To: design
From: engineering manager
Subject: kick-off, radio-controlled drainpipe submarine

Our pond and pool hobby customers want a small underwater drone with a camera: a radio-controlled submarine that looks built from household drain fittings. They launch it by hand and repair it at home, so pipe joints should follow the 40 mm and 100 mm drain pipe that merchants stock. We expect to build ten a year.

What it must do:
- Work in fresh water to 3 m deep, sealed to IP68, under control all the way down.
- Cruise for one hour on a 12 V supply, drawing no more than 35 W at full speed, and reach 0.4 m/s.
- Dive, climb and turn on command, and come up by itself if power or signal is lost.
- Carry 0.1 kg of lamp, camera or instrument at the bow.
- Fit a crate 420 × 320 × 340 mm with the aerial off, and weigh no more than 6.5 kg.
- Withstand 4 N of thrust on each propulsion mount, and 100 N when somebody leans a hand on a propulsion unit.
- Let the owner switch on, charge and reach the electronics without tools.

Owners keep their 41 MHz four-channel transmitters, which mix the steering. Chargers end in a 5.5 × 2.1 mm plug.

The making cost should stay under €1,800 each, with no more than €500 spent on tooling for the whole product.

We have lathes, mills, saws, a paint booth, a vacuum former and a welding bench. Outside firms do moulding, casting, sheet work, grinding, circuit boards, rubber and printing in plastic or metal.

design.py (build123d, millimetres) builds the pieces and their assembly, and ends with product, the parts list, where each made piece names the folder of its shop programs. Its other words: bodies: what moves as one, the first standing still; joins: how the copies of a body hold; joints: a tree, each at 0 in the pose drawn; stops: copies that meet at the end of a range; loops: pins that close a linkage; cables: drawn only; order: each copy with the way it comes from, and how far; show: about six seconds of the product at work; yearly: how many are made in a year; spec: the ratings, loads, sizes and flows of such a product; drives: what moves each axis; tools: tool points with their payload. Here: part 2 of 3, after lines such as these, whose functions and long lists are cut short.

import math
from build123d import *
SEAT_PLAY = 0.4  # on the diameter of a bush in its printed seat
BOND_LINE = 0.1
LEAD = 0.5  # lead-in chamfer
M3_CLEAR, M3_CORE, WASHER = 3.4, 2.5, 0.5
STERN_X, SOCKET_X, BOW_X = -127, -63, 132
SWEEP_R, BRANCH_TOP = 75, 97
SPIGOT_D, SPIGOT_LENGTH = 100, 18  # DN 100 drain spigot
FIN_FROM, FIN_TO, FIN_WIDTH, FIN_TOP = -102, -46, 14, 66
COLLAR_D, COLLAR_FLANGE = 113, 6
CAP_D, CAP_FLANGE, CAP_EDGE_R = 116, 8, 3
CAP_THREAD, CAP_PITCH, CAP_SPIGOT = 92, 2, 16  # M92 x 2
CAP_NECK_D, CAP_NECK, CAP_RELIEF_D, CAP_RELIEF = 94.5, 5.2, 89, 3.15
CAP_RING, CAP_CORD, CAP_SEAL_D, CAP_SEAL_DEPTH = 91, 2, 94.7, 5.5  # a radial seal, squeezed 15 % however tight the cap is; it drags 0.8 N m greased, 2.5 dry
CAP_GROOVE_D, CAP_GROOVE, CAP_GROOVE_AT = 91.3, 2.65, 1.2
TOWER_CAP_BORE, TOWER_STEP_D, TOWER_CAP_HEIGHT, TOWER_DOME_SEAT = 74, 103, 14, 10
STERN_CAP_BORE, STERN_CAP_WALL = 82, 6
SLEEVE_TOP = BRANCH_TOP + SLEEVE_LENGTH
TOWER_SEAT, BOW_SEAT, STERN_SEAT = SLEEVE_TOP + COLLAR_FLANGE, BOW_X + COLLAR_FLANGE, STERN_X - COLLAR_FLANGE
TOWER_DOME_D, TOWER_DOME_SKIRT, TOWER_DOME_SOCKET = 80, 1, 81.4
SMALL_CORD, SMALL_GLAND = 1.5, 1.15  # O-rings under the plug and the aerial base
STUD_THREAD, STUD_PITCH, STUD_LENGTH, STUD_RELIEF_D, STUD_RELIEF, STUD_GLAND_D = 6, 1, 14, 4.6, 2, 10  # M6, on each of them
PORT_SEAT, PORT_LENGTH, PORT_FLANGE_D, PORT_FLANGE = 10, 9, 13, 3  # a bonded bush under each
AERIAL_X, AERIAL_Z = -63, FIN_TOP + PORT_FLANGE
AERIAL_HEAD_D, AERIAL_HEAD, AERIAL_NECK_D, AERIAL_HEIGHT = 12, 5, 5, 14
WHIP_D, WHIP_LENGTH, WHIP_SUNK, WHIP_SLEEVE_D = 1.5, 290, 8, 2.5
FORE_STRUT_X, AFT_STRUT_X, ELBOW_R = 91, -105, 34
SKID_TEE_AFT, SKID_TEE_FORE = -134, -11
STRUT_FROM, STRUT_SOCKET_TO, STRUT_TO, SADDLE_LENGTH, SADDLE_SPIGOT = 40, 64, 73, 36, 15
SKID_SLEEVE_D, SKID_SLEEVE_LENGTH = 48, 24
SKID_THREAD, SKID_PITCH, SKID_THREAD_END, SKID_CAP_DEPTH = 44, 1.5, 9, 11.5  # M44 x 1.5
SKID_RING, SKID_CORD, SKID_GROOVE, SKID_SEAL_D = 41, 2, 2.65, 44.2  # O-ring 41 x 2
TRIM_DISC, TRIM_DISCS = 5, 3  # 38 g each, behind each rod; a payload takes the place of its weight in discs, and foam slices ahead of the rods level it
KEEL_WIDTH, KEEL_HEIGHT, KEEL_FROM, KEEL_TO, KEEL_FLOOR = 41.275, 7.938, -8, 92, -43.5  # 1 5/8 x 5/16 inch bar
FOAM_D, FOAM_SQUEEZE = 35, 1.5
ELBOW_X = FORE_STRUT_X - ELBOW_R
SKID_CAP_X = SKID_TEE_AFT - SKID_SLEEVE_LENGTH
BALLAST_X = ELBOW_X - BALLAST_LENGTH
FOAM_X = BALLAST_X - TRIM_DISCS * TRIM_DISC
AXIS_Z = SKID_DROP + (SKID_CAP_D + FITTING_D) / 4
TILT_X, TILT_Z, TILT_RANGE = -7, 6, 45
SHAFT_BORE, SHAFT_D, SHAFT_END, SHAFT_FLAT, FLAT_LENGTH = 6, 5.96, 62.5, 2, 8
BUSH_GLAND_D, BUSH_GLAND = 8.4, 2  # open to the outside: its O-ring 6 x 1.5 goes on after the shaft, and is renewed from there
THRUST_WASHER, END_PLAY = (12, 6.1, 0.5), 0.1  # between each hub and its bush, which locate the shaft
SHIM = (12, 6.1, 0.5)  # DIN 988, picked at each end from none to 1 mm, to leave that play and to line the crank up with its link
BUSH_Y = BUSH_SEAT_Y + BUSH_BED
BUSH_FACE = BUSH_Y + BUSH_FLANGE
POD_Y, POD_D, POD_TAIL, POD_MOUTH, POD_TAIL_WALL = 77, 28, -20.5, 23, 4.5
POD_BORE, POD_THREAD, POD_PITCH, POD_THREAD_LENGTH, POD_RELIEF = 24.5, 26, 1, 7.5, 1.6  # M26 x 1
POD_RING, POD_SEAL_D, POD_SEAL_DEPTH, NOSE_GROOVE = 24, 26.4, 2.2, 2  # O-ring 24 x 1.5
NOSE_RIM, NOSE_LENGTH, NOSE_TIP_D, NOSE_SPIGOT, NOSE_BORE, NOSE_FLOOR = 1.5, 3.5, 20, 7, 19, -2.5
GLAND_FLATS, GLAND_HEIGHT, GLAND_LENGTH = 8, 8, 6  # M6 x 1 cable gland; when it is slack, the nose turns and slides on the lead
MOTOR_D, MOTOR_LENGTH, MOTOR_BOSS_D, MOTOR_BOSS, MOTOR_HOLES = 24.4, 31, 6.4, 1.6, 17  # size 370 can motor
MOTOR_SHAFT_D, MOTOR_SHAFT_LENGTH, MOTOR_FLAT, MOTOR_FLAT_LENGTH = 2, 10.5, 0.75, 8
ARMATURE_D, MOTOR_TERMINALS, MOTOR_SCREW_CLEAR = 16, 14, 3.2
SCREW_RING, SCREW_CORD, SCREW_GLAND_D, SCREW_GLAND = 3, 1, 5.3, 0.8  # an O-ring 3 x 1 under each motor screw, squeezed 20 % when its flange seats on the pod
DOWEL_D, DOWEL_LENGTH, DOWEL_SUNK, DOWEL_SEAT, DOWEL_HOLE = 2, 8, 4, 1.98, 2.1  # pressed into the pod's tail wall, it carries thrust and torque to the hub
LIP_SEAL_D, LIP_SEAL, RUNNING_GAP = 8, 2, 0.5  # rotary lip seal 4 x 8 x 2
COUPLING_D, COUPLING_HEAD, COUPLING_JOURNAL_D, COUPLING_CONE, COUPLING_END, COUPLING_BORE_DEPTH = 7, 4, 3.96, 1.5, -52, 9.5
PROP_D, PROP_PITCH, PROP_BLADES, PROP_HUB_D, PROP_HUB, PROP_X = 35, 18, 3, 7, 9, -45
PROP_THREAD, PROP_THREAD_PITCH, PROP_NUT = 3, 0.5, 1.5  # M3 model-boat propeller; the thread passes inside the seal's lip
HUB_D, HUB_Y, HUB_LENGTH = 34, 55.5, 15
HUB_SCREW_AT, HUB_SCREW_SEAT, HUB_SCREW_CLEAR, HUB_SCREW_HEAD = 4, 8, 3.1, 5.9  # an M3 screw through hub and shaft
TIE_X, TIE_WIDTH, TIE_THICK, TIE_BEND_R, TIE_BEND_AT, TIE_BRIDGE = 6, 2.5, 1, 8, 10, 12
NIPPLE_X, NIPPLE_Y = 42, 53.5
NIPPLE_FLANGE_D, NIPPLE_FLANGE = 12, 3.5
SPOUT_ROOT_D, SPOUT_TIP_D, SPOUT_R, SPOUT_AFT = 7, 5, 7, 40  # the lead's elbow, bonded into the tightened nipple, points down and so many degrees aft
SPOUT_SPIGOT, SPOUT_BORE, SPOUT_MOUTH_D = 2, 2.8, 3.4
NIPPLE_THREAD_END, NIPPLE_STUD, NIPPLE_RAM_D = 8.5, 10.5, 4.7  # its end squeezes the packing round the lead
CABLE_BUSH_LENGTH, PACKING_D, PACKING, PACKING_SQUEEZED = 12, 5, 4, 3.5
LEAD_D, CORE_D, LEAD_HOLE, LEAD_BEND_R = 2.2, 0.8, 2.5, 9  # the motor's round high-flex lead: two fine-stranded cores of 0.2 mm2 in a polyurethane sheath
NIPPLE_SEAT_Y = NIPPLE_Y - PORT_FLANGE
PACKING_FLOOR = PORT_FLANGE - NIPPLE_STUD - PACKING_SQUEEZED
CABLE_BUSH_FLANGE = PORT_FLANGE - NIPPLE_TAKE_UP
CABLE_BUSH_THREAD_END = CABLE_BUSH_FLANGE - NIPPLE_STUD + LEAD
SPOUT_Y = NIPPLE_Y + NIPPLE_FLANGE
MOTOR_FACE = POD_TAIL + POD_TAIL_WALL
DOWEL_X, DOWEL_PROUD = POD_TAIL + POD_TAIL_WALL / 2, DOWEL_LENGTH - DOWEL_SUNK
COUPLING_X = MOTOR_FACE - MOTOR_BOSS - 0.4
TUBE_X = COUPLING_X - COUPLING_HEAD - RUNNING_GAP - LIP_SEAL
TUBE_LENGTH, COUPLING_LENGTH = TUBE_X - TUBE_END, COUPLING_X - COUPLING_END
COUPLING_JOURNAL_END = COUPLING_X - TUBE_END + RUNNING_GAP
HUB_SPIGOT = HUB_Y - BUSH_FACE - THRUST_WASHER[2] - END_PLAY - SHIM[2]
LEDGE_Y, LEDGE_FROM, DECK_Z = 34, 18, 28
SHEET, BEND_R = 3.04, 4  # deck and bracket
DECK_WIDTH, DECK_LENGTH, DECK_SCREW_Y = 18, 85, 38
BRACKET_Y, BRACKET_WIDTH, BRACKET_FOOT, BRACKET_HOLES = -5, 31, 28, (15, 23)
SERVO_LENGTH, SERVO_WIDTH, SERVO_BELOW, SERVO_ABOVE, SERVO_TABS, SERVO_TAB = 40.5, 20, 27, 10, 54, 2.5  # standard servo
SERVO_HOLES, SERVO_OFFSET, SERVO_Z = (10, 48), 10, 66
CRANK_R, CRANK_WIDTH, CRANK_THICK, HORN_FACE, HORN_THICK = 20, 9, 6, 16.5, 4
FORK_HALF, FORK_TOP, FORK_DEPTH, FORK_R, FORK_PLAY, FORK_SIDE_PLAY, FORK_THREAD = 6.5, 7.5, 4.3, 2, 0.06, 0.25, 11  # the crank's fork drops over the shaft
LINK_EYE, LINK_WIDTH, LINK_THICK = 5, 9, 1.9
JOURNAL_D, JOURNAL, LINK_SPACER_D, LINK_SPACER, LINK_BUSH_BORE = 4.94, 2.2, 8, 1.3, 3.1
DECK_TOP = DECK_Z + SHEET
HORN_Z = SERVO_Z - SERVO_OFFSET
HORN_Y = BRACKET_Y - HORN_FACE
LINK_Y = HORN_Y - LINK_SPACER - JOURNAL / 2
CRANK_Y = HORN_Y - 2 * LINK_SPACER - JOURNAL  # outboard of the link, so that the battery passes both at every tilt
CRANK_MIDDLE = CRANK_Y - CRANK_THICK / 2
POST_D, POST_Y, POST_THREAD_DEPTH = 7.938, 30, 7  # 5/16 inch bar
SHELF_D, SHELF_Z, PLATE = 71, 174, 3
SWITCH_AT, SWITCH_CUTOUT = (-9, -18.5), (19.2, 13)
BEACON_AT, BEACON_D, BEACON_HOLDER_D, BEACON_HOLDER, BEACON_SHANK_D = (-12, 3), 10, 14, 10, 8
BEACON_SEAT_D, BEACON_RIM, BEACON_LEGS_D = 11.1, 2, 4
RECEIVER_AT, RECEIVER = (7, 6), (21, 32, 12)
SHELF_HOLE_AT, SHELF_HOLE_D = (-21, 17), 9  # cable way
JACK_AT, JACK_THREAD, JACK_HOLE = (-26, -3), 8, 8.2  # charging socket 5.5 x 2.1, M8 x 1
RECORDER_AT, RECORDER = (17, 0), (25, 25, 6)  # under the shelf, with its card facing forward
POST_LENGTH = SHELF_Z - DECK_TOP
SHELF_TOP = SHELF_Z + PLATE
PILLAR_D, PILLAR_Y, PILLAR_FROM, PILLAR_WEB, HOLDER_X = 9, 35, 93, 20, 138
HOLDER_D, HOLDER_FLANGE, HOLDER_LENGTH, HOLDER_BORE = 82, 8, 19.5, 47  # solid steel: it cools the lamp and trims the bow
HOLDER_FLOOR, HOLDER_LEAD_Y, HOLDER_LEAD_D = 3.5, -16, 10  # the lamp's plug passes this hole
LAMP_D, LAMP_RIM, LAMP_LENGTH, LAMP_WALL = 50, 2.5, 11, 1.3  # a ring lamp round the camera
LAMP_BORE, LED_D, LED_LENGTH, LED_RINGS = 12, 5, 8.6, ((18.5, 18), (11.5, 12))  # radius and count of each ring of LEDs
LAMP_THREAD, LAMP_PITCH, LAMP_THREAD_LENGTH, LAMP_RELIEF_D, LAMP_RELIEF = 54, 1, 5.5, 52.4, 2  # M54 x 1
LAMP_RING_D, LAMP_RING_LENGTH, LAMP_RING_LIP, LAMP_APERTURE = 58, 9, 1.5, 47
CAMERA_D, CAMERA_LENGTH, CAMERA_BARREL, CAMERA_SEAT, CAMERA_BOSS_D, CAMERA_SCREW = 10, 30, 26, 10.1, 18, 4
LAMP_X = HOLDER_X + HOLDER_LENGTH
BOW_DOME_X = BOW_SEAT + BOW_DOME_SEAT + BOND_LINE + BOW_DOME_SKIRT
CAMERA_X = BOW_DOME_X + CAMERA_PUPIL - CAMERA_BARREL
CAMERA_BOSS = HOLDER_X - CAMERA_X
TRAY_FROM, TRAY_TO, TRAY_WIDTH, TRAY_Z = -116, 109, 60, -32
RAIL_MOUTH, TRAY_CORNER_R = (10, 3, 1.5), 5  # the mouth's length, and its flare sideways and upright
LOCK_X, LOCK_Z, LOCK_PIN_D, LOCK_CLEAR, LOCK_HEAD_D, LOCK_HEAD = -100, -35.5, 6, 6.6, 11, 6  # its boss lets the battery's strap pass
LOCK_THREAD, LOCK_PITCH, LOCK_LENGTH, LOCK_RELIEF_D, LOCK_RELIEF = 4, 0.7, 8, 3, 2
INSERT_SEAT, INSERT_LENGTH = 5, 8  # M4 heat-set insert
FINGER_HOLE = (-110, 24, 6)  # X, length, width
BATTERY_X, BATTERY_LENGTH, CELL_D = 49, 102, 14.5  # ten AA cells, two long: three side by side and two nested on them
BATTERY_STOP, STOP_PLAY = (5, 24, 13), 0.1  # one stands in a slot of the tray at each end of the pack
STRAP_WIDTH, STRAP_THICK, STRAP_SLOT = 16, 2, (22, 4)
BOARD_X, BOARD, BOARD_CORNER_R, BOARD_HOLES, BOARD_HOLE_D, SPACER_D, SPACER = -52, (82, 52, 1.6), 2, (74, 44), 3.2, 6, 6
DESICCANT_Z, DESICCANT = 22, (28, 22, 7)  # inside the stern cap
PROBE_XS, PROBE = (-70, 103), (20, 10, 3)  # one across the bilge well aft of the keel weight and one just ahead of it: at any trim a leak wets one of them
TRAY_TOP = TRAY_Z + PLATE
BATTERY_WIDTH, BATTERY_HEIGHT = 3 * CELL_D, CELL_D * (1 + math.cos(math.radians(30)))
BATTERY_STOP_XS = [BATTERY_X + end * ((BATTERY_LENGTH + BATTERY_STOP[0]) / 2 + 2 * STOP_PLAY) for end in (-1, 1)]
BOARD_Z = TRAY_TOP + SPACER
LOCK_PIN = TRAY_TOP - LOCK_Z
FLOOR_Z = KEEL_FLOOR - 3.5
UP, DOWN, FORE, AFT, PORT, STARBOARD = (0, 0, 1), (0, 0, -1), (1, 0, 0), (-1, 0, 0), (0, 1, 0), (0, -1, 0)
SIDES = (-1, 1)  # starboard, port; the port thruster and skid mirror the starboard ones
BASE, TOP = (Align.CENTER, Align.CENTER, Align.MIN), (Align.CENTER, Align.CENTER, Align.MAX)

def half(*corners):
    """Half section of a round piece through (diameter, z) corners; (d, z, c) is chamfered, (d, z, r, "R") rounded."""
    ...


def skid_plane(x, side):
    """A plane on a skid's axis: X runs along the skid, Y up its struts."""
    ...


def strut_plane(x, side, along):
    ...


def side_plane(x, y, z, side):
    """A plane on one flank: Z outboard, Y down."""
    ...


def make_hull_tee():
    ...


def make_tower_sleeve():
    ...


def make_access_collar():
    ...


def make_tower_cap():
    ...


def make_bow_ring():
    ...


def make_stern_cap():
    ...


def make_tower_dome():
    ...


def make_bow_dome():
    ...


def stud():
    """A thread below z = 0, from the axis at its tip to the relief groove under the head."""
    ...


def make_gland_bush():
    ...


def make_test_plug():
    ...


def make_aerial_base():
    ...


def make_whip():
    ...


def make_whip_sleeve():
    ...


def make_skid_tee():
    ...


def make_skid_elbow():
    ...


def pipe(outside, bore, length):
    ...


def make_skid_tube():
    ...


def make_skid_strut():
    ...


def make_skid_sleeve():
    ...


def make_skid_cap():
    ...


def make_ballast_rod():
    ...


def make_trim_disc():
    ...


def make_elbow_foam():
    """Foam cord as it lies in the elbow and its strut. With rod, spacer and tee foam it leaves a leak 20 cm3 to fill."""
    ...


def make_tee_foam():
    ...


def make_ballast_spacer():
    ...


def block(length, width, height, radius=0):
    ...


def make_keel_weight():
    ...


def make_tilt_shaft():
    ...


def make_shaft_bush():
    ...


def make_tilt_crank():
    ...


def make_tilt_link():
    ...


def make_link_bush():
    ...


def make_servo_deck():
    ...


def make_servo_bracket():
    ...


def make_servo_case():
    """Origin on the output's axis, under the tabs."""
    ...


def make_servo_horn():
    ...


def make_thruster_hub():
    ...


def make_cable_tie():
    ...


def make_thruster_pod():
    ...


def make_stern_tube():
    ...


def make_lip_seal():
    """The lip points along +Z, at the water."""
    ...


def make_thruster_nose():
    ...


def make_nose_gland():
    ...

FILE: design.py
def make_motor_case():
    """The shaft points along +Z from the front face."""
    bearing = MOTOR_SHAFT_D + 0.06
    with BuildPart() as case:
        revolve(half((0, -MOTOR_LENGTH), (MOTOR_D, -MOTOR_LENGTH, LEAD), (MOTOR_D, 0, 1, "R"), (MOTOR_BOSS_D, 0), (MOTOR_BOSS_D, MOTOR_BOSS), (bearing, MOTOR_BOSS),
                     (bearing, -5), (ARMATURE_D + 1, -5), (ARMATURE_D + 1, 4 - MOTOR_LENGTH), (bearing, 4 - MOTOR_LENGTH), (bearing, 1 - MOTOR_LENGTH), (0, 1 - MOTOR_LENGTH)), Axis.Z)
        with GridLocations(MOTOR_HOLES, 1, 2, 1):
            Hole(1.5, 4.5)
        with Locations((0, 0, -MOTOR_LENGTH)):
            with GridLocations(MOTOR_TERMINALS, 1, 2, 1):
                Box(0.5, 2, 4, align=TOP)  # brush terminals
    return case.part


def make_motor_rotor():
    with BuildPart() as rotor:
        revolve(half((0, 1.1 - MOTOR_LENGTH), (MOTOR_SHAFT_D, 1.1 - MOTOR_LENGTH), (MOTOR_SHAFT_D, 5 - MOTOR_LENGTH), (7, 5 - MOTOR_LENGTH), (7, -20), (ARMATURE_D, -20), (ARMATURE_D, -6),
                     (5, -6), (5, -5.1), (MOTOR_SHAFT_D, -5.1), (MOTOR_SHAFT_D, MOTOR_SHAFT_LENGTH, 0.2), (0, MOTOR_SHAFT_LENGTH)), Axis.Z)
        with Locations((MOTOR_FLAT + 1, 0, MOTOR_SHAFT_LENGTH)):
            Box(2, 2, MOTOR_FLAT_LENGTH, align=TOP, mode=Mode.SUBTRACT)
    return rotor.part


def make_propeller_coupling(journal_d=COUPLING_JOURNAL_D):
    """A head on the motor's shaft, a ground journal for the lip seal and the stern tube, and the propeller's stud."""
    with BuildPart() as coupling:
        revolve(half((MOTOR_SHAFT_D, 0, 0.3), (COUPLING_D, 0, 0.3), (COUPLING_D, COUPLING_HEAD), (journal_d, COUPLING_HEAD), (journal_d, COUPLING_JOURNAL_END),
                     (PROP_THREAD, COUPLING_JOURNAL_END + COUPLING_CONE), (PROP_THREAD, COUPLING_LENGTH, 0.35), (0, COUPLING_LENGTH), (0, COUPLING_BORE_DEPTH), (MOTOR_SHAFT_D, COUPLING_BORE_DEPTH)), Axis.Z)
        with Locations(Plane((0, 0, COUPLING_HEAD / 2), z_dir=FORE)):
            Cylinder(1.25, COUPLING_D, align=BASE, mode=Mode.SUBTRACT)
    return coupling.part


def propeller(hand):
    with BuildPart() as blade:
        for share, chord, thick in ((0.17, 5, 1.6), (0.4, 9, 1.3), (0.62, 12, 1), (0.82, 11, 0.8), (0.94, 7, 0.7), (0.995, 2.5, 0.5)):
            radius = share * PROP_D / 2
            with BuildSketch(Plane.YZ.offset(radius)):
                with Locations((0, PROP_HUB / 2)):
                    Ellipse(chord / 2, thick / 2, rotation=hand * math.degrees(math.atan2(PROP_PITCH, 2 * math.pi * radius)))
        loft()
    with BuildPart() as screw:
        revolve(half((0, 0), (PROP_HUB_D, 0), (PROP_HUB_D, PROP_HUB, 4, "R"), (2, PROP_HUB + 4), (0, PROP_HUB + 4)), Axis.Z)
        with PolarLocations(0, PROP_BLADES):
            add(blade.part)
        Cylinder(PROP_THREAD / 2, PROP_HUB - 1, align=BASE, mode=Mode.SUBTRACT)
    return screw.part


def make_right_propeller():
    return propeller(1)


def make_left_propeller():
    return propeller(-1)


def make_cable_nipple():
    with BuildPart() as nipple:
        revolve(half((0, -NIPPLE_STUD), (NIPPLE_RAM_D, -NIPPLE_STUD), (NIPPLE_RAM_D, -NIPPLE_THREAD_END), (STUD_THREAD, 0.7 - NIPPLE_THREAD_END), *stud()[2:], (NIPPLE_FLANGE_D, 0, 0.3),
                     (NIPPLE_FLANGE_D, NIPPLE_FLANGE, 0.3), (0, NIPPLE_FLANGE)), Axis.Z)
        with Locations((0, 0, NIPPLE_FLANGE)):
            Hole(SPOUT_ROOT_D / 2, SPOUT_SPIGOT)
        with Locations((0, 0, NIPPLE_FLANGE - SPOUT_SPIGOT)):
            CounterSinkHole(LEAD_HOLE / 2, LEAD_HOLE / 2 + 0.3, counter_sink_angle=90)
    return nipple.part


def make_lead_elbow():
    """It turns the lead from Z to X, into the plane in which the thruster swings."""
    bend, stations = Axis((SPOUT_R, 0, 0), PORT), 4
    with BuildPart() as spout:
        for n in range(stations + 1):
            with BuildSketch(Pos(SPOUT_R, 0, 0) * Rot(0, 90 * n / stations, 0) * Pos(-SPOUT_R, 0, 0)):
                Circle((SPOUT_ROOT_D + (SPOUT_TIP_D - SPOUT_ROOT_D) * n / stations) / 2)
        loft()
        Cylinder((SPOUT_ROOT_D - SEAT_PLAY) / 2, SPOUT_SPIGOT, align=TOP)
        Cylinder(SPOUT_BORE / 2, SPOUT_SPIGOT, align=TOP, mode=Mode.SUBTRACT)
        with BuildSketch():
            Circle(SPOUT_BORE / 2)
        revolve(axis=bend, revolution_arc=90, mode=Mode.SUBTRACT)
        with Locations(Plane((SPOUT_R, 0, SPOUT_R), z_dir=FORE)):
            Cone(SPOUT_BORE / 2 - LEAD, SPOUT_MOUTH_D / 2, 1, align=TOP, mode=Mode.SUBTRACT)
    return spout.part


def make_cable_bush():
    with BuildPart() as bush:
        revolve(half((LEAD_HOLE, -CABLE_BUSH_LENGTH, 0.3), (PORT_SEAT - BOND_LINE, -CABLE_BUSH_LENGTH, LEAD), (PORT_SEAT - BOND_LINE, 0), (PORT_FLANGE_D, 0), (PORT_FLANGE_D, CABLE_BUSH_FLANGE, LEAD),
                     (STUD_THREAD, CABLE_BUSH_FLANGE), (STUD_THREAD, CABLE_BUSH_THREAD_END), (PACKING_D, CABLE_BUSH_THREAD_END), (PACKING_D, PACKING_FLOOR), (LEAD_HOLE, PACKING_FLOOR)), Axis.Z)
    return bush.part


def make_lead_packing():
    return pipe(PACKING_D, LEAD_HOLE, PACKING)


# ---------------------------------------------------------------- tower shelf

def make_shelf_post():
    with BuildPart() as post:
        revolve(half((0, 0), (POST_D, 0, 0.3), (POST_D, POST_LENGTH, 0.3), (0, POST_LENGTH)), Axis.Z)
        with Locations((0, 0, 0), (0, 0, POST_LENGTH)):
            Cylinder(1.5, 2 * POST_THREAD_DEPTH, mode=Mode.SUBTRACT)
            Cylinder(M3_CORE / 2, 2 * (POST_THREAD_DEPTH + 2), mode=Mode.SUBTRACT)
    return post.part


def make_tower_shelf():
    with BuildPart() as shelf:
        with BuildSketch():
            Circle(SHELF_D / 2)
            with Locations(*[(TILT_X, side * POST_Y) for side in SIDES]):
                Circle(M3_CLEAR / 2, mode=Mode.SUBTRACT)
            with Locations(SHELF_HOLE_AT):
                Circle(SHELF_HOLE_D / 2, mode=Mode.SUBTRACT)
            with Locations(BEACON_AT):
                Circle(BEACON_SHANK_D / 2, mode=Mode.SUBTRACT)
            with Locations(JACK_AT):
                Circle(JACK_HOLE / 2, mode=Mode.SUBTRACT)
            with Locations(SWITCH_AT):
                RectangleRounded(*SWITCH_CUTOUT, 1, mode=Mode.SUBTRACT)
        extrude(amount=PLATE)
    return shelf.part


def make_beacon_holder():
    seat = BEACON_HOLDER - BEACON_RIM
    with BuildPart() as holder:
        revolve(half((BEACON_LEGS_D, -PLATE), (BEACON_SHANK_D - 0.1, -PLATE, LEAD), (BEACON_SHANK_D - 0.1, 0), (BEACON_HOLDER_D, 0), (BEACON_HOLDER_D, BEACON_HOLDER, LEAD),
                     (BEACON_SEAT_D, BEACON_HOLDER), (BEACON_SEAT_D, seat), (BEACON_LEGS_D, seat)), Axis.Z)
    return holder.part


def make_beacon():
    with BuildPart() as led:
        revolve(half((0, 0), (BEACON_D + 1, 0), (BEACON_D + 1, BEACON_RIM), (BEACON_D, BEACON_RIM), (BEACON_D, 14, 4.9, "R"), (0, 14)), Axis.Z)
        with GridLocations(1, 2.5, 1, 2):
            Box(0.5, 0.5, 9, align=TOP)
    return led.part


def make_receiver():
    with BuildPart() as receiver:
        Box(*RECEIVER, align=BASE)
        fillet(receiver.edges().filter_by_position(Axis.Z, 1, RECEIVER[2]), 1.5)
    return receiver.part


def make_main_switch():
    with BuildPart() as switch:
        with BuildSketch():
            RectangleRounded(19, 12.7, 1)
        extrude(amount=-11)
        Box(21, 15, 2, align=BASE)
        with BuildSketch(Plane.XZ):  # snap ears
            Polygon((-10.1, -PLATE), (-9.5, -PLATE - 5), (9.5, -PLATE - 5), (10.1, -PLATE), align=None)
        extrude(amount=3, both=True)
        with BuildSketch(Plane.XZ):
            Polygon((-8.3, 2), (8.3, 2), (8.3, 5), (0, 3.2), (-8.3, 3), align=None)
        extrude(amount=5, both=True)
        with Locations((0, 0, -11)):
            with GridLocations(1, 4, 1, 2):
                Box(4.8, 0.8, 6.1, align=TOP)
    return switch.part


def make_charging_socket():
    with BuildPart() as jack:
        revolve(half((0, -13), (6.5, -13), (6.5, -8), (JACK_THREAD, -8), (JACK_THREAD, 0), (10, 0), (10, 2), (5.7, 2), (5.7, -7), (2, -7), (2, 0), (0, 0)), Axis.Z)
    return jack.part


def make_recorder():
    return block(*RECORDER, 2)


# ---------------------------------------------------------------- lamp and camera

def make_lamp_holder():
    thread = HOLDER_LENGTH - LAMP_THREAD_LENGTH
    with BuildPart() as holder:
        revolve(half((CAMERA_SEAT, -CAMERA_BOSS, 0.3), (CAMERA_BOSS_D, -CAMERA_BOSS, LEAD), (CAMERA_BOSS_D, 0), (HOLDER_D, 0, LEAD), (HOLDER_D, HOLDER_FLANGE, LEAD),
                     (LAMP_THREAD, HOLDER_FLANGE), (LAMP_THREAD, thread - LAMP_RELIEF), (LAMP_RELIEF_D, thread - LAMP_RELIEF), (LAMP_RELIEF_D, thread), (LAMP_THREAD, thread),
                     (LAMP_THREAD, HOLDER_LENGTH, 0.7), (HOLDER_BORE, HOLDER_LENGTH, LEAD), (HOLDER_BORE, HOLDER_FLOOR), (CAMERA_SEAT, HOLDER_FLOOR)), Axis.Z)
        with Locations(*[(side * PILLAR_Y, 0, HOLDER_FLANGE) for side in SIDES]):
            Hole(M3_CLEAR / 2)
        with Locations(Plane((HOLDER_LEAD_Y, 0, 0), z_dir=DOWN)):
            CounterSinkHole(HOLDER_LEAD_D / 2, HOLDER_LEAD_D / 2 + LEAD, HOLDER_FLOOR + 1, 90)
        with Locations(Plane((0, 0, -CAMERA_BOSS / 2), z_dir=PORT)):  # the camera's set screw
            Cylinder(1.5, CAMERA_BOSS_D, align=BASE, mode=Mode.SUBTRACT)
    return holder.part


def make_lamp_ring():
    """z = 0 is where the lamp's rim lies on the holder."""
    top = LAMP_RIM + LAMP_RING_LIP
    with BuildPart() as ring:
        revolve(half((LAMP_THREAD, top - LAMP_RING_LENGTH), (LAMP_RING_D, top - LAMP_RING_LENGTH, 0.3), (LAMP_RING_D, top, 1), (LAMP_APERTURE, top, LEAD), (LAMP_APERTURE, LAMP_RIM),
                     (LAMP_THREAD + 0.2, LAMP_RIM), (LAMP_THREAD + 0.2, 0), (LAMP_THREAD, 0)), Axis.Z)
    return ring.part


def make_lamp():
    """z = 0 is the back of its rim. The sleeve in its middle hoods the camera, and the dome throws each LED's light back on the one opposite."""
    cup, back = HOLDER_BORE - 0.4, LAMP_RIM - LAMP_LENGTH
    wall, sleeve, floor = cup - 2 * LAMP_WALL, LAMP_BORE + 2 * LAMP_WALL, back + 2
    with BuildPart() as lamp:
        revolve(half((LAMP_BORE, back), (cup, back, LEAD), (cup, 0), (LAMP_D, 0), (LAMP_D, LAMP_RIM), (wall, LAMP_RIM), (wall, floor),
                     (sleeve, floor), (sleeve, LAMP_RIM), (LAMP_BORE, LAMP_RIM)), Axis.Z)
        led = revolve(half((0, floor), (LED_D, floor), (LED_D, floor + LED_LENGTH, LED_D / 2 - 0.1, "R"), (0, floor + LED_LENGTH)), Axis.Z, mode=Mode.PRIVATE)
        for radius, count in LED_RINGS:
            with PolarLocations(radius, count):
                add(led)
    return lamp.part


def make_camera():
    """z = 0 is its shoulder. It is focused at 190 mm, where the dome images what is far off in the water."""
    lens, back = CAMERA_BARREL, CAMERA_BARREL - CAMERA_LENGTH
    with BuildPart() as camera:
        revolve(half((0, back), (CAMERA_D + 2, back, 1), (CAMERA_D + 2, 0), (CAMERA_D, 0), (CAMERA_D, lens, LEAD), (7, lens), (4, lens - 1.5), (0, lens - 1)), Axis.Z)
    return camera.part


# ---------------------------------------------------------------- tray

def make_tray():
    with BuildPart() as tray:
        with BuildSketch():
            with Locations(((TRAY_FROM + TRAY_TO) / 2, 0)):
                RectangleRounded(TRAY_TO - TRAY_FROM, TRAY_WIDTH, TRAY_CORNER_R)
            with Locations((BOARD_X, 0)):
                with GridLocations(*BOARD_HOLES, 2, 2):
                    Circle(M3_CLEAR / 2, mode=Mode.SUBTRACT)
            with Locations(*[(BATTERY_X, side * (BATTERY_WIDTH + STRAP_SLOT[1]) / 2) for side in SIDES]):
                SlotOverall(*STRAP_SLOT, mode=Mode.SUBTRACT)
            with Locations(*[(x, 0) for x in BATTERY_STOP_XS]):
                SlotCenterToCenter(BATTERY_STOP[1], BATTERY_STOP[0] + STOP_PLAY, rotation=90, mode=Mode.SUBTRACT)
            with Locations((FINGER_HOLE[0], 0)):
                SlotOverall(*FINGER_HOLE[1:], rotation=90, mode=Mode.SUBTRACT)
            with Locations((LOCK_X, 0)):
                Circle(LOCK_CLEAR / 2, mode=Mode.SUBTRACT)
        extrude(amount=PLATE)
    return tray.part


def make_thumb_screw():
    top = LOCK_PIN + LOCK_HEAD
    with BuildPart() as screw:  # its shoulder seats on the hull's insert and pins the tray
        revolve(half((0, -LOCK_LENGTH), (LOCK_THREAD, -LOCK_LENGTH, LEAD), (LOCK_THREAD, -LOCK_RELIEF), (LOCK_RELIEF_D, -LOCK_RELIEF), (LOCK_RELIEF_D, 0),
                     (LOCK_PIN_D, 0, 0.3), (LOCK_PIN_D, LOCK_PIN), (LOCK_HEAD_D, LOCK_PIN, 0.3), (LOCK_HEAD_D, top, LEAD), (0, top)), Axis.Z)
    return screw.part


def make_control_board():
    with BuildPart() as board:
        with BuildSketch():
            RectangleRounded(*BOARD[:2], BOARD_CORNER_R)
            with GridLocations(*BOARD_HOLES, 2, 2):
                Circle(BOARD_HOLE_D / 2, mode=Mode.SUBTRACT)
        extrude(amount=BOARD[2])
    return board.part


def make_board_spacer():
    return pipe(SPACER_D, BOARD_HOLE_D, SPACER)


def make_battery_stop():
    return block(*BATTERY_STOP)


def pack_section(grow=0):
    """The wrapped cells seen from their end, standing on y = 0."""
    low, high = CELL_D / 2, BATTERY_HEIGHT - CELL_D / 2
    with BuildSketch() as section:
        Polygon((-CELL_D, low), (CELL_D, low), (CELL_D / 2, high), (-CELL_D / 2, high), align=None)
        offset(amount=CELL_D / 2 + grow)
    return section.sketch


def make_battery():
    with BuildPart() as battery:
        extrude(Plane.YZ * pack_section(), BATTERY_LENGTH / 2, both=True)
    return battery.part


def make_battery_strap():
    with BuildPart() as strap:
        with BuildSketch(Plane.YZ):
            add(pack_section(2 * STRAP_THICK))  # its ends lie double on the port side
            with Locations((CELL_D / 2, PLATE)):
                Rectangle(BATTERY_WIDTH, BATTERY_HEIGHT - 2 * PLATE, align=Align.MIN, mode=Mode.INTERSECT)
            add(pack_section(STRAP_THICK))
            for grow, mode in ((STRAP_THICK, Mode.ADD), (0, Mode.SUBTRACT)):
                with Locations((0, CELL_D / 2)):
                    Rectangle(BATTERY_WIDTH + 2 * grow, CELL_D / 2 + PLATE + grow, align=(Align.CENTER, Align.MAX), mode=mode)
            add(pack_section(), mode=Mode.SUBTRACT)
        extrude(amount=STRAP_WIDTH / 2, both=True)
    return strap.part


def make_desiccant():
    with BuildPart() as bag:
        Box(*DESICCANT, align=BASE)
        fillet(bag.edges(), 2.5)
    return bag.part


def make_leak_probe():
    with BuildPart() as probe:
        Box(*PROBE, align=BASE)
        with Locations((PROBE[0] / 2, 0, 0)):
            Box(PROBE[0], PROBE[1] / 3, PROBE[2], align=BASE, mode=Mode.SUBTRACT)
    return probe.part


# ---------------------------------------------------------------- standard parts

def o_ring(bore, cord):
    with BuildPart() as ring:
        Torus((bore + cord) / 2, cord / 2)
    return ring.part


def button_screw(length):
    """ISO 7380 M3."""
    with BuildPart() as screw:
        revolve(half((0, -length), (3, -length, 0.35), (3, 0), (5.7, 0), (5.7, 0.4), (4.6, 1.2), (2.6, 1.65), (0, 1.65)), Axis.Z)
        with BuildSketch(Plane.XY.offset(1.65)):
            RegularPolygon(1, 6, major_radius=False)
        extrude(amount=-1.1, mode=Mode.SUBTRACT)
    return screw.part


def flanged_screw(length):
    """ISO 7380-2 M3."""
    with BuildPart() as screw:
        revolve(half((0, -length), (3, -length, 0.35), (3, 0), (6.9, 0), (6.9, 0.7, 0.3), (5.2, 0.7), (4.2, 1.3), (2.6, 1.65), (0, 1.65)), Axis.Z)
        with BuildSketch(Plane.XY.offset(1.65)):
            RegularPolygon(1, 6, major_radius=False)
        extrude(amount=-1.1, mode=Mode.SUBTRACT)
    return screw.part


def dowel(diameter, length):
    """ISO 2338."""
    with BuildPart() as pin:
        revolve(half((0, 0), (diameter, 0, 0.1 * diameter), (diameter, length, 0.1 * diameter), (0, length)), Axis.Z)
    return pin.part


def cap_screw(length):
    """ISO 4762 M3."""
    with BuildPart() as screw:
        revolve(half((0, -length), (3, -length, 0.35), (3, 0), (5.5, 0), (5.5, 3, 0.3), (0, 3)), Axis.Z)
        with BuildSketch(Plane.XY.offset(3)):
            RegularPolygon(1.25, 6, major_radius=False)
        extrude(amount=-1.65, mode=Mode.SUBTRACT)
    return screw.part


def set_screw(diameter, length, key):
    """ISO 4026."""
    with BuildPart() as screw:
        revolve(half((0, -length), (diameter, -length, 0.12 * diameter), (diameter, 0), (0, 0)), Axis.Z)
        with BuildSketch():
            RegularPolygon(key / 2, 6, major_radius=False)
        extrude(amount=-1.2, mode=Mode.SUBTRACT)
    return screw.part


def tapping_screw(length):
    """Pan head, 2.9 mm."""
    with BuildPart() as screw:
        revolve(half((0, -length), (0.6, -length), (2.9, 2.3 - length), (2.9, 0), (5.5, 0), (5.5, 2.4, 1, "R"), (0, 2.4)), Axis.Z)
        with Locations((0, 0, 2.4)):
            Box(3, 0.7, 1.4, align=TOP, mode=Mode.SUBTRACT)
            Box(0.7, 3, 1.4, align=TOP, mode=Mode.SUBTRACT)
    return screw.part


def heat_set_insert(diameter, seat, length):
    with BuildPart() as insert:
        Cylinder(seat / 2, length, align=TOP)
        Hole(diameter / 2)
    return insert.part


def nut(diameter, flats, height, insert=0):
    with BuildPart() as piece:
        with BuildSketch():
            RegularPolygon(flats / 2, 6, major_radius=False)
        extrude(amount=height)
        if insert:
            Cylinder(flats / 2 - 0.2, height + insert, align=BASE)
        Hole(diameter / 2)
    return piece.part


# ---------------------------------------------------------------- places

def point(x, y, z):
    """A point of the hull in the product's frame."""
    return [x, y, z + AXIS_Z]


def at(x, y, z, way=UP, across=None):
    """A piece with its origin at that point of the hull and its Z along way."""
    return Plane(point(x, y, z), x_dir=across or (PORT if way[0] else FORE), z_dir=way).location


def on_skid(x, side):
    return at(0, 0, 0) * skid_plane(x, side).location


def in_skid(x, side):
    """Z aft along the skid."""
    return on_skid(x, side) * Rot(0, -90, 0)


def in_pod(x, side, way=AFT, up=0):
    return at(x, side * POD_Y, TILT_Z + up, way, UP)


def outboard(x, y, z, side):
    return at(0, 0, 0) * side_plane(x, y, z, side).location


def to_starboard(x, y, z):
    return at(x, y, z, STARBOARD)


MOUTHS = [at(0, 0, SLEEVE_TOP), at(BOW_X, 0, 0, FORE), at(STERN_X, 0, 0, AFT)]
SERVO_SCREWS = [(TILT_X + a * SERVO_HOLES[0] / 2, SERVO_Z + b * SERVO_HOLES[1] / 2) for a in SIDES for b in SIDES]
BOARD_SCREWS = [(BOARD_X + a * BOARD_HOLES[0] / 2, b * BOARD_HOLES[1] / 2) for a in SIDES for b in SIDES]
MOTOR_SCREWS = [(side, up * MOTOR_HOLES / 2) for side in SIDES for up in SIDES]

STRUTS = [(x, side) for side in SIDES for x in (FORE_STRUT_X, AFT_STRUT_X)]
PIN_X = TILT_X + CRANK_R
PINS = [at(PIN_X, CRANK_Y, TILT_Z, PORT), to_starboard(PIN_X, HORN_Y, HORN_Z)]  # on the faces of crank and horn
PLUG_X = STERN_SEAT - CAP_FLANGE - PORT_FLANGE
SPOUT_WAY = Vector(DOWN).rotate(Axis.Y, SPOUT_AFT)

if __name__ == "__main__":
    collar, cap_ring, strut, tie = make_access_collar(), o_ring(CAP_RING, CAP_CORD), make_skid_strut(), make_cable_tie()
    skid_tee, skid_tube, elbow, skid_sleeve, skid_cap = make_skid_tee(), make_skid_tube(), make_skid_elbow(), make_skid_sleeve(), make_skid_cap()
    pod, nose, hub, coupling, nipple = make_thruster_pod(), make_thruster_nose(), make_thruster_hub(), make_propeller_coupling(), make_cable_nipple()
    screw_6, screw_8, screw_16, through_screw = button_screw(6), button_screw(8), button_screw(16), cap_screw(16)
    gland_bush, small_ring, washer, lock_nut = make_gland_bush(), o_ring(STUD_THREAD, SMALL_CORD), pipe(7, 3.2, WASHER), nut(3, 5.5, 2.4, 1.6)
    assembly = Compound(children=[
        at(0, 0, 0) * make_hull_tee(),  # Hull tee-1
        at(0, 0, BRANCH_TOP) * make_tower_sleeve(),  # Tower sleeve-1
        *[mouth * collar for mouth in MOUTHS],  # Access collar
        *[mouth * Pos(0, 0, COLLAR_FLANGE - CAP_GROOVE_AT - CAP_GROOVE / 2) * cap_ring for mouth in MOUTHS],  # Cap O-ring
        at(0, 0, TOWER_SEAT) * make_tower_cap(),  # Tower cap-1
        at(0, 0, TOWER_SEAT + TOWER_DOME_SEAT + BOND_LINE + TOWER_DOME_SKIRT) * make_tower_dome(),  # Tower dome-1
        at(BOW_SEAT, 0, 0, FORE) * make_bow_ring(),  # Bow ring-1
        at(BOW_DOME_X, 0, 0, FORE) * make_bow_dome(),  # Bow dome-1
        at(STERN_SEAT, 0, 0, AFT) * make_stern_cap(),  # Stern cap-1
        at(STERN_SEAT - CAP_FLANGE, 0, 0, AFT) * gland_bush,  # Gland bush-1
        at(PLUG_X, 0, 0, AFT) * make_test_plug(),  # Test plug-1
        at(PLUG_X + SMALL_GLAND / 2, 0, 0, AFT) * small_ring,  # Plug O-ring-1
        at(AERIAL_X, 0, FIN_TOP) * gland_bush,  # Gland bush-2
        at(AERIAL_X, 0, AERIAL_Z) * make_aerial_base(),  # Aerial base-1
        at(AERIAL_X, 0, AERIAL_Z - SMALL_GLAND / 2) * small_ring,  # Aerial O-ring-1
        at(AERIAL_X, 0, AERIAL_Z + AERIAL_HEIGHT - WHIP_SUNK) * make_whip(),  # Whip-1
        at(AERIAL_X, 0, AERIAL_Z + AERIAL_HEIGHT) * make_whip_sleeve(),  # Whip sleeve-1
        at((KEEL_FROM + KEEL_TO) / 2, 0, KEEL_FLOOR) * make_keel_weight(),  # Keel weight-1
        *[on_skid(AFT_STRUT_X, side) * skid_tee for side in SIDES],  # Skid tee
        *[in_skid(ELBOW_X, side) * skid_tube for side in SIDES],  # Skid tube
        *[on_skid(FORE_STRUT_X, side) * elbow for side in SIDES],  # Skid elbow
        *[at(0, 0, 0) * strut_plane(x, side, STRUT_FROM).location * strut for x, side in STRUTS],  # Skid strut
        *[in_skid(SKID_TEE_AFT, side) * skid_sleeve for side in SIDES],  # Skid sleeve
        *[in_skid(SKID_CAP_X, side) * skid_cap for side in SIDES],  # Skid cap
        *[in_skid(SKID_CAP_X - SKID_GROOVE / 2, side) * o_ring(SKID_RING, SKID_CORD) for side in SIDES],  # Skid O-ring
        *[in_skid(ELBOW_X, side) * make_ballast_rod() for side in SIDES],  # Ballast rod
        *[in_skid(BALLAST_X - n * TRIM_DISC, side) * make_trim_disc() for side in SIDES for n in range(TRIM_DISCS)],  # Trim disc
        *[in_skid(FOAM_X, side) * make_ballast_spacer() for side in SIDES],  # Ballast spacer
        *[on_skid(FORE_STRUT_X, side) * make_elbow_foam() for side in SIDES],  # Elbow foam
        *[at(0, 0, 0) * strut_plane(AFT_STRUT_X, side, FOAM_D / 2).location * make_tee_foam() for side in SIDES],  # Tee foam
        at(TILT_X, 0, TILT_Z, PORT) * make_tilt_shaft(),  # Tilt shaft-1
        *[outboard(TILT_X, BUSH_Y, TILT_Z, side) * make_shaft_bush() for side in SIDES],  # Shaft bush
        *[outboard(TILT_X, BUSH_FACE - BUSH_GLAND + SMALL_CORD / 2, TILT_Z, side) * small_ring for side in SIDES],  # Shaft O-ring
        *[outboard(TILT_X, BUSH_FACE, TILT_Z, side) * pipe(*THRUST_WASHER) for side in SIDES],  # Thrust washer
        *[outboard(TILT_X, HUB_Y - HUB_SPIGOT - SHIM[2], TILT_Z, side) * pipe(*SHIM) for side in SIDES],  # Hub shim
        to_starboard(TILT_X, CRANK_Y, TILT_Z) * make_tilt_crank(),  # Tilt crank-1
        at(TILT_X - FORK_HALF, CRANK_MIDDLE, TILT_Z, AFT) * through_screw,  # Crank screw-1
        at(PIN_X, LINK_Y + LINK_THICK / 2, (TILT_Z + HORN_Z) / 2, STARBOARD, UP) * make_tilt_link(),  # Tilt link-1
        *[pin * make_link_bush() for pin in PINS],  # Link bush
        *[pin * Pos(0, 0, LINK_SPACER + JOURNAL) * washer for pin in PINS],  # Link washer
        *[pin * Pos(0, 0, LINK_SPACER + JOURNAL + WASHER) * screw_8 for pin in PINS],  # Link screw
        at(TILT_X, 0, DECK_Z) * make_servo_deck(),  # Servo deck-1
        *[at(TILT_X, side * DECK_SCREW_Y, DECK_TOP) * tapping_screw(9.5) for side in SIDES],  # Deck screw
        at(TILT_X, BRACKET_Y, DECK_TOP) * make_servo_bracket(),  # Servo bracket-1
        *[at(TILT_X, BRACKET_Y + y, DECK_TOP + SHEET) * screw_6 for y in BRACKET_HOLES],  # Bracket screw
        to_starboard(TILT_X, BRACKET_Y, HORN_Z) * make_servo_case(),  # Servo case-1
        to_starboard(TILT_X, BRACKET_Y, HORN_Z) * make_servo_horn(),  # Servo horn-1
        *[to_starboard(x, BRACKET_Y - SERVO_TAB, z) * washer for x, z in SERVO_SCREWS],  # Servo washer
        *[to_starboard(x, BRACKET_Y - SERVO_TAB - WASHER, z) * screw_6 for x, z in SERVO_SCREWS],  # Servo screw
        *[outboard(TILT_X, HUB_Y, TILT_Z, side) * hub for side in SIDES],  # Thruster hub
        *[at(TILT_X, side * (HUB_Y + HUB_SCREW_AT), TILT_Z - HUB_SCREW_SEAT, DOWN) * through_screw for side in SIDES],  # Hub screw
        *[outboard(TILT_X + end * TIE_X, POD_Y, TILT_Z, side) * tie for side in SIDES for end in SIDES],  # Cable tie
        *[at(0, side * POD_Y, TILT_Z, FORE, (0, 0, side)) * pod for side in SIDES],  # Thruster pod
        *[outboard(DOWEL_X, POD_Y - POD_D / 2 - DOWEL_PROUD, TILT_Z, side) * dowel(DOWEL_D, DOWEL_LENGTH) for side in SIDES],  # Pod dowel
        *[in_pod(POD_MOUTH, side, FORE) * nose for side in SIDES],  # Thruster nose
        *[in_pod(POD_MOUTH - NOSE_GROOVE / 2 - 0.1, side) * o_ring(POD_RING, SMALL_CORD) for side in SIDES],  # Nose O-ring
        *[in_pod(MOTOR_FACE, side) * make_motor_case() for side in SIDES],  # Motor case
        *[in_pod(MOTOR_FACE, side) * make_motor_rotor() for side in SIDES],  # Motor rotor
        *[in_pod(TUBE_X, side) * make_stern_tube() for side in SIDES],  # Stern tube
        *[in_pod(TUBE_X + LIP_SEAL, side) * make_lip_seal() for side in SIDES],  # Lip seal
        *[in_pod(POD_TAIL + SCREW_GLAND / 2, side, up=up) * o_ring(SCREW_RING, SCREW_CORD) for side, up in MOTOR_SCREWS],  # Screw O-ring
        *[in_pod(POD_TAIL, side, up=up) * flanged_screw(8) for side, up in MOTOR_SCREWS],  # Motor screw
        *[in_pod(COUPLING_X, side) * coupling for side in SIDES],  # Propeller coupling
        *[at(COUPLING_X - COUPLING_HEAD / 2, side * POD_Y, TILT_Z + MOTOR_FLAT + 2.5) * set_screw(2.5, 2.5, 1.3) for side in SIDES],  # Coupling set screw
        *[in_pod(PROP_X + PROP_NUT, side) * nut(PROP_THREAD, 5.5, PROP_NUT) for side in SIDES],  # Propeller nut
        in_pod(PROP_X, -1) * make_right_propeller(),  # Right propeller-1
        in_pod(PROP_X, 1) * make_left_propeller(),  # Left propeller-1
        *[outboard(NIPPLE_X, NIPPLE_SEAT_Y, TILT_Z, side) * make_cable_bush() for side in SIDES],  # Cable bush
        *[outboard(NIPPLE_X, NIPPLE_SEAT_Y + PACKING_FLOOR, TILT_Z, side) * make_lead_packing() for side in SIDES],  # Lead packing
        *[outboard(NIPPLE_X, NIPPLE_Y, TILT_Z, side) * nipple for side in SIDES],  # Cable nipple
        *[at(NIPPLE_X, side * SPOUT_Y, TILT_Z, (0, side, 0), tuple(SPOUT_WAY)) * make_lead_elbow() for side in SIDES],  # Lead elbow
        *[in_pod(POD_MOUTH + NOSE_LENGTH, side, FORE) * make_nose_gland() for side in SIDES],  # Nose gland
        *[at(TILT_X, side * POST_Y, DECK_TOP) * make_shelf_post() for side in SIDES],  # Shelf post
        *[at(TILT_X, side * POST_Y, DECK_Z, DOWN) * screw_8 for side in SIDES],  # Post screw
        at(0, 0, SHELF_Z) * make_tower_shelf(),  # Tower shelf-1
        *[at(TILT_X, side * POST_Y, SHELF_TOP) * screw_8 for side in SIDES],  # Shelf screw
        at(*SWITCH_AT, SHELF_TOP) * make_main_switch(),  # Main switch-1
        at(*JACK_AT, SHELF_TOP) * make_charging_socket(),  # Charging socket-1
        at(*JACK_AT, SHELF_Z, DOWN) * nut(JACK_THREAD, 13, 4),  # Socket nut-1
        at(*RECEIVER_AT, SHELF_TOP) * make_receiver(),  # Receiver-1
        at(*RECORDER_AT, SHELF_Z, DOWN) * make_recorder(),  # Recorder-1
        at(*BEACON_AT, SHELF_TOP) * make_beacon_holder(),  # Beacon holder-1
        at(*BEACON_AT, SHELF_TOP + BEACON_HOLDER - BEACON_RIM) * make_beacon(),  # Beacon-1
        at(HOLDER_X, 0, 0, FORE) * make_lamp_holder(),  # Lamp holder-1
        *[at(HOLDER_X + HOLDER_FLANGE, side * PILLAR_Y, 0, FORE) * tapping_screw(16) for side in SIDES],  # Holder screw
        at(LAMP_X, 0, 0, FORE) * make_lamp(),  # Lamp-1
        at(LAMP_X, 0, 0, FORE) * make_lamp_ring(),  # Lamp ring-1
        at(CAMERA_X, 0, 0, FORE) * make_camera(),  # Camera-1
        at(CAMERA_X + CAMERA_BOSS / 2, 0, CAMERA_D / 2 + CAMERA_SCREW) * set_screw(3, CAMERA_SCREW, 1.5),  # Camera screw-1
        at(0, 0, TRAY_Z) * make_tray(),  # Tray-1
        at(LOCK_X, 0, LOCK_Z) * heat_set_insert(LOCK_THREAD, INSERT_SEAT, INSERT_LENGTH),  # Lock insert-1
        at(LOCK_X, 0, LOCK_Z) * make_thumb_screw(),  # Thumb screw-1
        at(BOARD_X, 0, BOARD_Z, UP, AFT) * make_control_board(),  # Control board-1
        *[at(x, y, TRAY_TOP) * make_board_spacer() for x, y in BOARD_SCREWS],  # Board spacer
        *[at(x, y, BOARD_Z + BOARD[2]) * screw_16 for x, y in BOARD_SCREWS],  # Board screw
        *[at(x, y, TRAY_Z, DOWN) * lock_nut for x, y in BOARD_SCREWS],  # Board nut
        *[at(x, 0, TRAY_Z) * make_battery_stop() for x in BATTERY_STOP_XS],  # Battery stop
        at(BATTERY_X, 0, TRAY_TOP) * make_battery(),  # Battery-1
        at(BATTERY_X, 0, TRAY_TOP) * make_battery_strap(),  # Battery strap-1
        at(STERN_SEAT - CAP_FLANGE + STERN_CAP_WALL, 0, DESICCANT_Z, FORE) * make_desiccant(),  # Desiccant-1
        *[at(x, 0, FLOOR_Z, UP, STARBOARD) * make_leak_probe() for x in PROBE_XS],  # Leak probe
    ])


# ---------------------------------------------------------------- product

def made(folder, material, finish, **more):
    return {"folder": folder, "material": material, "finish": finish, **more}


def bought(name, finish, material, grams, **more):
    return {"bought": name, "finish": finish, "material": material, "grams": grams, **more}


def stainless(name):
    return {"bought": name, "material": "stainless steel 304", "finish": "stainless steel"}


def seal(bore, cord):
    return {"bought": f"ORING {bore:g}x{cord:g}", "material": "rubber NBR", "finish": "black rubber"}


def thread(male, diameter, pitch, start, end, x=0, y=0):
    """A thread along the piece's Z."""
    return {"male": male, "d": diameter, "pitch": pitch, "from": [x, y, start], "to": [x, y, end]}


def both(*names):
    return [f"{name}-{n}" for name in names for n in (1, 2)]


def copies(name, count):
    return [f"{name}-{n + 1}" for n in range(count)]


YELLOW, BLACK, GREY = "#ffc814 paint", "black plastic", "light grey plastic"
MOTOR = "brushed DC motor size 370, 12 V 15 W, with suppression capacitors"
SERVO = "standard metal-geared servo 5 V, 0.9 N m, with aluminium horn"
CAP_THREADS = [thread(True, CAP_THREAD, CAP_PITCH, -CAP_SPIGOT, -CAP_NECK - CAP_RELIEF)]
STUD_THREADS = [thread(True, STUD_THREAD, STUD_PITCH, -STUD_LENGTH, -STUD_RELIEF)]
PROP_THREADS = [thread(False, PROP_THREAD, PROP_THREAD_PITCH, 0, PROP_HUB - 1)]

PIECES = {
    "Hull tee": made("hull_tee", "PA12", YELLOW),
    "Tower sleeve": made("tower_sleeve", "PVC", YELLOW),
    "Access collar": made("access_collar", "PVC", YELLOW, threads=[thread(False, CAP_THREAD, CAP_PITCH, -SPIGOT_LENGTH, COLLAR_FLANGE - CAP_SEAL_DEPTH)]),
    "Tower cap": made("tower_cap", "PVC", YELLOW, inside=GREY, threads=CAP_THREADS),
    "Bow ring": made("bow_ring", "PVC", YELLOW, inside=BLACK, threads=CAP_THREADS),
    "Stern cap": made("stern_cap", "PVC", YELLOW, threads=CAP_THREADS),
    "Tower dome": made("tower_dome", "acrylic", "clear"),
    "Bow dome": made("bow_dome", "PC", "clear"),  # it takes the knocks
    "Gland bush": made("gland_bush", "brass C360", YELLOW, threads=[thread(False, STUD_THREAD, STUD_PITCH, -PORT_LENGTH, PORT_FLANGE - SMALL_GLAND)]),
    "Test plug": made("test_plug", "brass C360", "brass", threads=STUD_THREADS),
    "Aerial base": made("aerial_base", "brass C360", YELLOW, threads=STUD_THREADS),
    "Whip": made("whip", "stainless spring steel 301", "stainless steel"),
    "Keel weight": made("keel_weight", "mild steel S235", "dark grey paint"),
    "Skid tee": made("skid_tee", "PA12", YELLOW),
    "Skid tube": made("skid_tube", "PVC", YELLOW),
    "Skid elbow": made("skid_elbow", "PA12", YELLOW),
    "Skid strut": made("skid_strut", "PVC", YELLOW),
    "Skid sleeve": made("skid_sleeve", "PVC", YELLOW, threads=[thread(True, SKID_THREAD, SKID_PITCH, SKID_SLEEVE_LENGTH + SKID_GROOVE, SKID_SLEEVE_LENGTH + SKID_THREAD_END)]),
    "Skid cap": made("skid_cap", "PVC", YELLOW, threads=[thread(False, SKID_THREAD, SKID_PITCH, SKID_GROOVE, SKID_THREAD_END)]),
    "Ballast rod": made("ballast_rod", "mild steel S235", "dark grey paint"),
    "Trim disc": made("trim_disc", "mild steel S235", "dark grey paint"),
    "Ballast spacer": made("ballast_spacer", "foam", "dark grey foam"),
    "Tee foam": made("tee_foam", "foam", "dark grey foam"),
    "Tilt shaft": made("tilt_shaft", "stainless steel 17-4PH", "stainless steel"),  # bar aged to H1150: it yields at 725 MPa, and a hand on a tilted thruster puts 400 on the crank's cross hole
    "Shaft bush": made("shaft_bush", "phosphor bronze", "bronze"),
    "Tilt crank": made("tilt_crank", "aluminium 6061-T6", "aluminium"),
    "Tilt link": made("tilt_link", "stainless steel 304", "stainless steel"),
    "Link bush": made("link_bush", "brass C360", "brass"),
    "Servo deck": made("servo_deck", "aluminium 5052-H32", "aluminium"),
    "Servo bracket": made("servo_bracket", "aluminium 5052-H32", "aluminium"),
    "Thruster hub": made("thruster_hub", "PA12", "white plastic"),
    "Thruster pod": made("thruster_pod", "aluminium 6061-T6", "black paint", threads=[thread(False, POD_THREAD, POD_PITCH, POD_MOUTH - POD_THREAD_LENGTH, POD_MOUTH - POD_SEAL_DEPTH)]),
    "Stern tube": made("stern_tube", "phosphor bronze", "bronze"),
    "Thruster nose": made("thruster_nose", "PVC", BLACK, threads=[thread(True, POD_THREAD, POD_PITCH, -NOSE_SPIGOT, -NOSE_GROOVE), thread(False, STUD_THREAD, STUD_PITCH, NOSE_FLOOR, NOSE_LENGTH)]),
    "Propeller coupling": made("propeller_coupling", "stainless steel 303", "stainless steel", threads=[thread(True, PROP_THREAD, PROP_THREAD_PITCH, COUPLING_JOURNAL_END + COUPLING_CONE + LEAD, COUPLING_LENGTH)]),
    "Cable bush": made("cable_bush", "brass C360", YELLOW, threads=[thread(False, STUD_THREAD, STUD_PITCH, CABLE_BUSH_THREAD_END, CABLE_BUSH_FLANGE)]),
    "Cable nipple": made("cable_nipple", "brass C360", YELLOW, threads=[thread(True, STUD_THREAD, STUD_PITCH, -NIPPLE_THREAD_END, -STUD_RELIEF)]),
    "Lead elbow": made("lead_elbow", "PA12", YELLOW),
    "Shelf post": made("shelf_post", "aluminium 6061-T6", "aluminium"),
    "Tower shelf": made("tower_shelf", "PVC", GREY),
    "Beacon holder": made("beacon_holder", "PVC", "#2c3570 plastic"),
    "Lamp holder": made("lamp_holder", "free-cutting steel 11SMnPb30", "blackened steel", threads=[thread(True, LAMP_THREAD, LAMP_PITCH, HOLDER_LENGTH - LAMP_THREAD_LENGTH, HOLDER_LENGTH)]),
    "Lamp ring": made("lamp_ring", "PVC", BLACK, threads=[thread(False, LAMP_THREAD, LAMP_PITCH, LAMP_RIM + LAMP_RING_LIP - LAMP_RING_LENGTH, 0)]),
    "Tray": made("tray", "PVC", GREY),
    "Battery stop": made("battery_stop", "PVC", GREY),
    "Thumb screw": made("thumb_screw", "brass C360", "brass", threads=[thread(True, LOCK_THREAD, LOCK_PITCH, -LOCK_LENGTH, -LOCK_RELIEF)]),
    "Control board": made("control_board", "FR4", "green"),
    "Board spacer": made("board_spacer", "acetal (POM)", "white plastic"),
    "Motor case": bought(MOTOR, "zinc steel", "steel", 36, threads=[thread(False, 3, 0.5, 0, -4.5, side * MOTOR_HOLES / 2) for side in SIDES]),
    "Motor rotor": bought(MOTOR, "stainless steel", "stainless steel 420", 18),
    "Servo case": bought(SERVO, BLACK, "PA6", 50),
    "Servo horn": bought(SERVO, "aluminium", "aluminium 6061-T6", 8, threads=[thread(False, 3, 0.5, HORN_FACE, HORN_FACE - HORN_THICK, CRANK_R)]),
    "Right propeller": bought("model-boat propeller 35 mm, pitch 18, three blades, M3 brass insert, right-hand", "#3a2618 plastic", "PA6", 2, threads=PROP_THREADS),
    "Left propeller": bought("model-boat propeller 35 mm, pitch 18, three blades, M3 brass insert, left-hand", "#3a2618 plastic", "PA6", 2, threads=PROP_THREADS),
    "Battery": bought("NiMH battery pack 12 V 2.5 Ah, ten AA cells, with PTC protector, lead and XT30 plug", "#2f7d4a plastic", "steel", 300),
    "Battery strap": bought("back-to-back hook-and-loop strap 16 x 170", "black fabric", "fabric", 3),
    "Receiver": bought("radio-control receiver 41 MHz, 4 channels, 5 V", "#5a6aa8 plastic", "ABS", 12),
    "Main switch": bought("rocker switch 21 x 15, snap-in, 12 V 10 A", "#d8344e plastic", "PA6", 5),
    "Beacon": bought("flashing LED 10 mm, turquoise, 5 V 20 mA", "#5fe0e0 plastic", "PC", 1),
    "Lamp": bought("LED ring lamp for cameras, 50 mm, 30 white LEDs, 12 V 3 W, with leads", "chrome", "aluminium 6061-T6", 18),
    "Camera": bought("bullet camera 10 mm, 90 degree lens with screw focus, 5 V 0.5 W", "chrome", "aluminium 6061-T6", 6),
    "Recorder": bought("video recorder module with micro-SD card, 5 V 1 W", "#20408c plastic", "FR4", 6),
    "Leak probe": bought("water leak probe, two contacts, self-adhesive", "#b02a20 plastic", "FR4", 2),
    "Desiccant": bought("silica gel sachet 3 g", "white paper", "card", 3),
    "Whip sleeve": bought("heat-shrink sleeve 2.5 mm with tip bead", "#c4dcc8 plastic", "PVC", 1),
    "Cable tie": bought("cable tie 2.5 x 150, polyamide 12, UV-stable", BLACK, "PA12", 0.4),  # it hardly swells in water
    "Elbow foam": bought("closed-cell polyethylene foam cord 32 mm, cut to 78", "dark grey foam", "foam", 2),
    "Nose gland": bought("cable gland M6 x 1, IP68, for 2 to 3 mm cable, with its sealing ring", "black metal", "brass", 3, threads=[thread(True, STUD_THREAD, STUD_PITCH, -GLAND_LENGTH, 0)]),
    "Lead packing": {"bought": "cable gland packing 2.5 x 5 x 4", "material": "rubber NBR", "finish": "black rubber"},
    "Lip seal": {"bought": "rotary shaft lip seal 4 x 8 x 2", "material": "rubber NBR", "finish": "black rubber"},
    "Thrust washer": {"bought": "PTFE thrust washer 6 x 12 x 0.5", "material": "PTFE", "finish": "white plastic"},
    "Hub shim": stainless("shim ring DIN 988, 6 x 12 x 0.5"),
    "Cap O-ring": {**seal(CAP_RING, CAP_CORD), "bought": f"O-ring {CAP_RING} x {CAP_CORD}, NBR 50 Shore A, fitted with silicone grease"},
    "Skid O-ring": seal(SKID_RING, SKID_CORD),
    "Nose O-ring": seal(POD_RING, SMALL_CORD),
    "Plug O-ring": seal(STUD_THREAD, SMALL_CORD),
    "Aerial O-ring": seal(STUD_THREAD, SMALL_CORD),
    "Shaft O-ring": seal(SHAFT_BORE, SMALL_CORD),
    "Screw O-ring": seal(SCREW_RING, SCREW_CORD),
    "Lock insert": {"bought": "INSERT M4x8"},
    "Charging socket": {"bought": "JACK 5.5x2.1"},
    "Socket nut": {"bought": "ISO4035 M8x1"},
    "Link washer": stainless("ISO7089 M3"),
    "Servo washer": stainless("ISO7089 M3"),
    "Bracket screw": stainless("ISO7380 M3x6"),
    "Link screw": stainless("ISO7380 M3x8"),
    "Motor screw": {**stainless("flanged button head screw ISO 7380-2, M3 x 8"), "threads": [thread(True, 3, 0.5, 0, -8)]},
    "Post screw": stainless("ISO7380 M3x8"),
    "Shelf screw": stainless("ISO7380 M3x8"),
    "Servo screw": stainless("ISO7380 M3x6"),
    "Board screw": stainless("ISO7380 M3x16"),
    "Deck screw": stainless("TAPPING 2.9x9.5"),
    "Holder screw": stainless("TAPPING 2.9x16"),
    "Crank screw": stainless("ISO4762 M3x16"),
    "Hub screw": stainless("ISO4762 M3x16"),
    "Coupling set screw": stainless("ISO4026 M2.5x2.5"),
    "Camera screw": stainless(f"ISO4026 M3x{CAMERA_SCREW}"),
    "Pod dowel": stainless(f"ISO2338 {DOWEL_D}x{DOWEL_LENGTH}"),
    "Board nut": stainless("ISO10511 M3"),
    "Propeller nut": stainless("ISO4035 M3"),
}


ZH_PINS, PH_PINS, XH_PINS = (-1.5, 0), (-2, 0), (-2.5, 0)  # from pin to pin of the JST sockets: ZH for the leak probes, PH for the 5 V loads and the charger, XH for the motors
NANO_FIT_PINS = (-2.5, 0)  # the lamp's Molex Nano-Fit socket; plugs that are alike have the same pin-out


def via(x, y, z, way, body="hull"):
    return [body, point(x, y, z), list(way)]
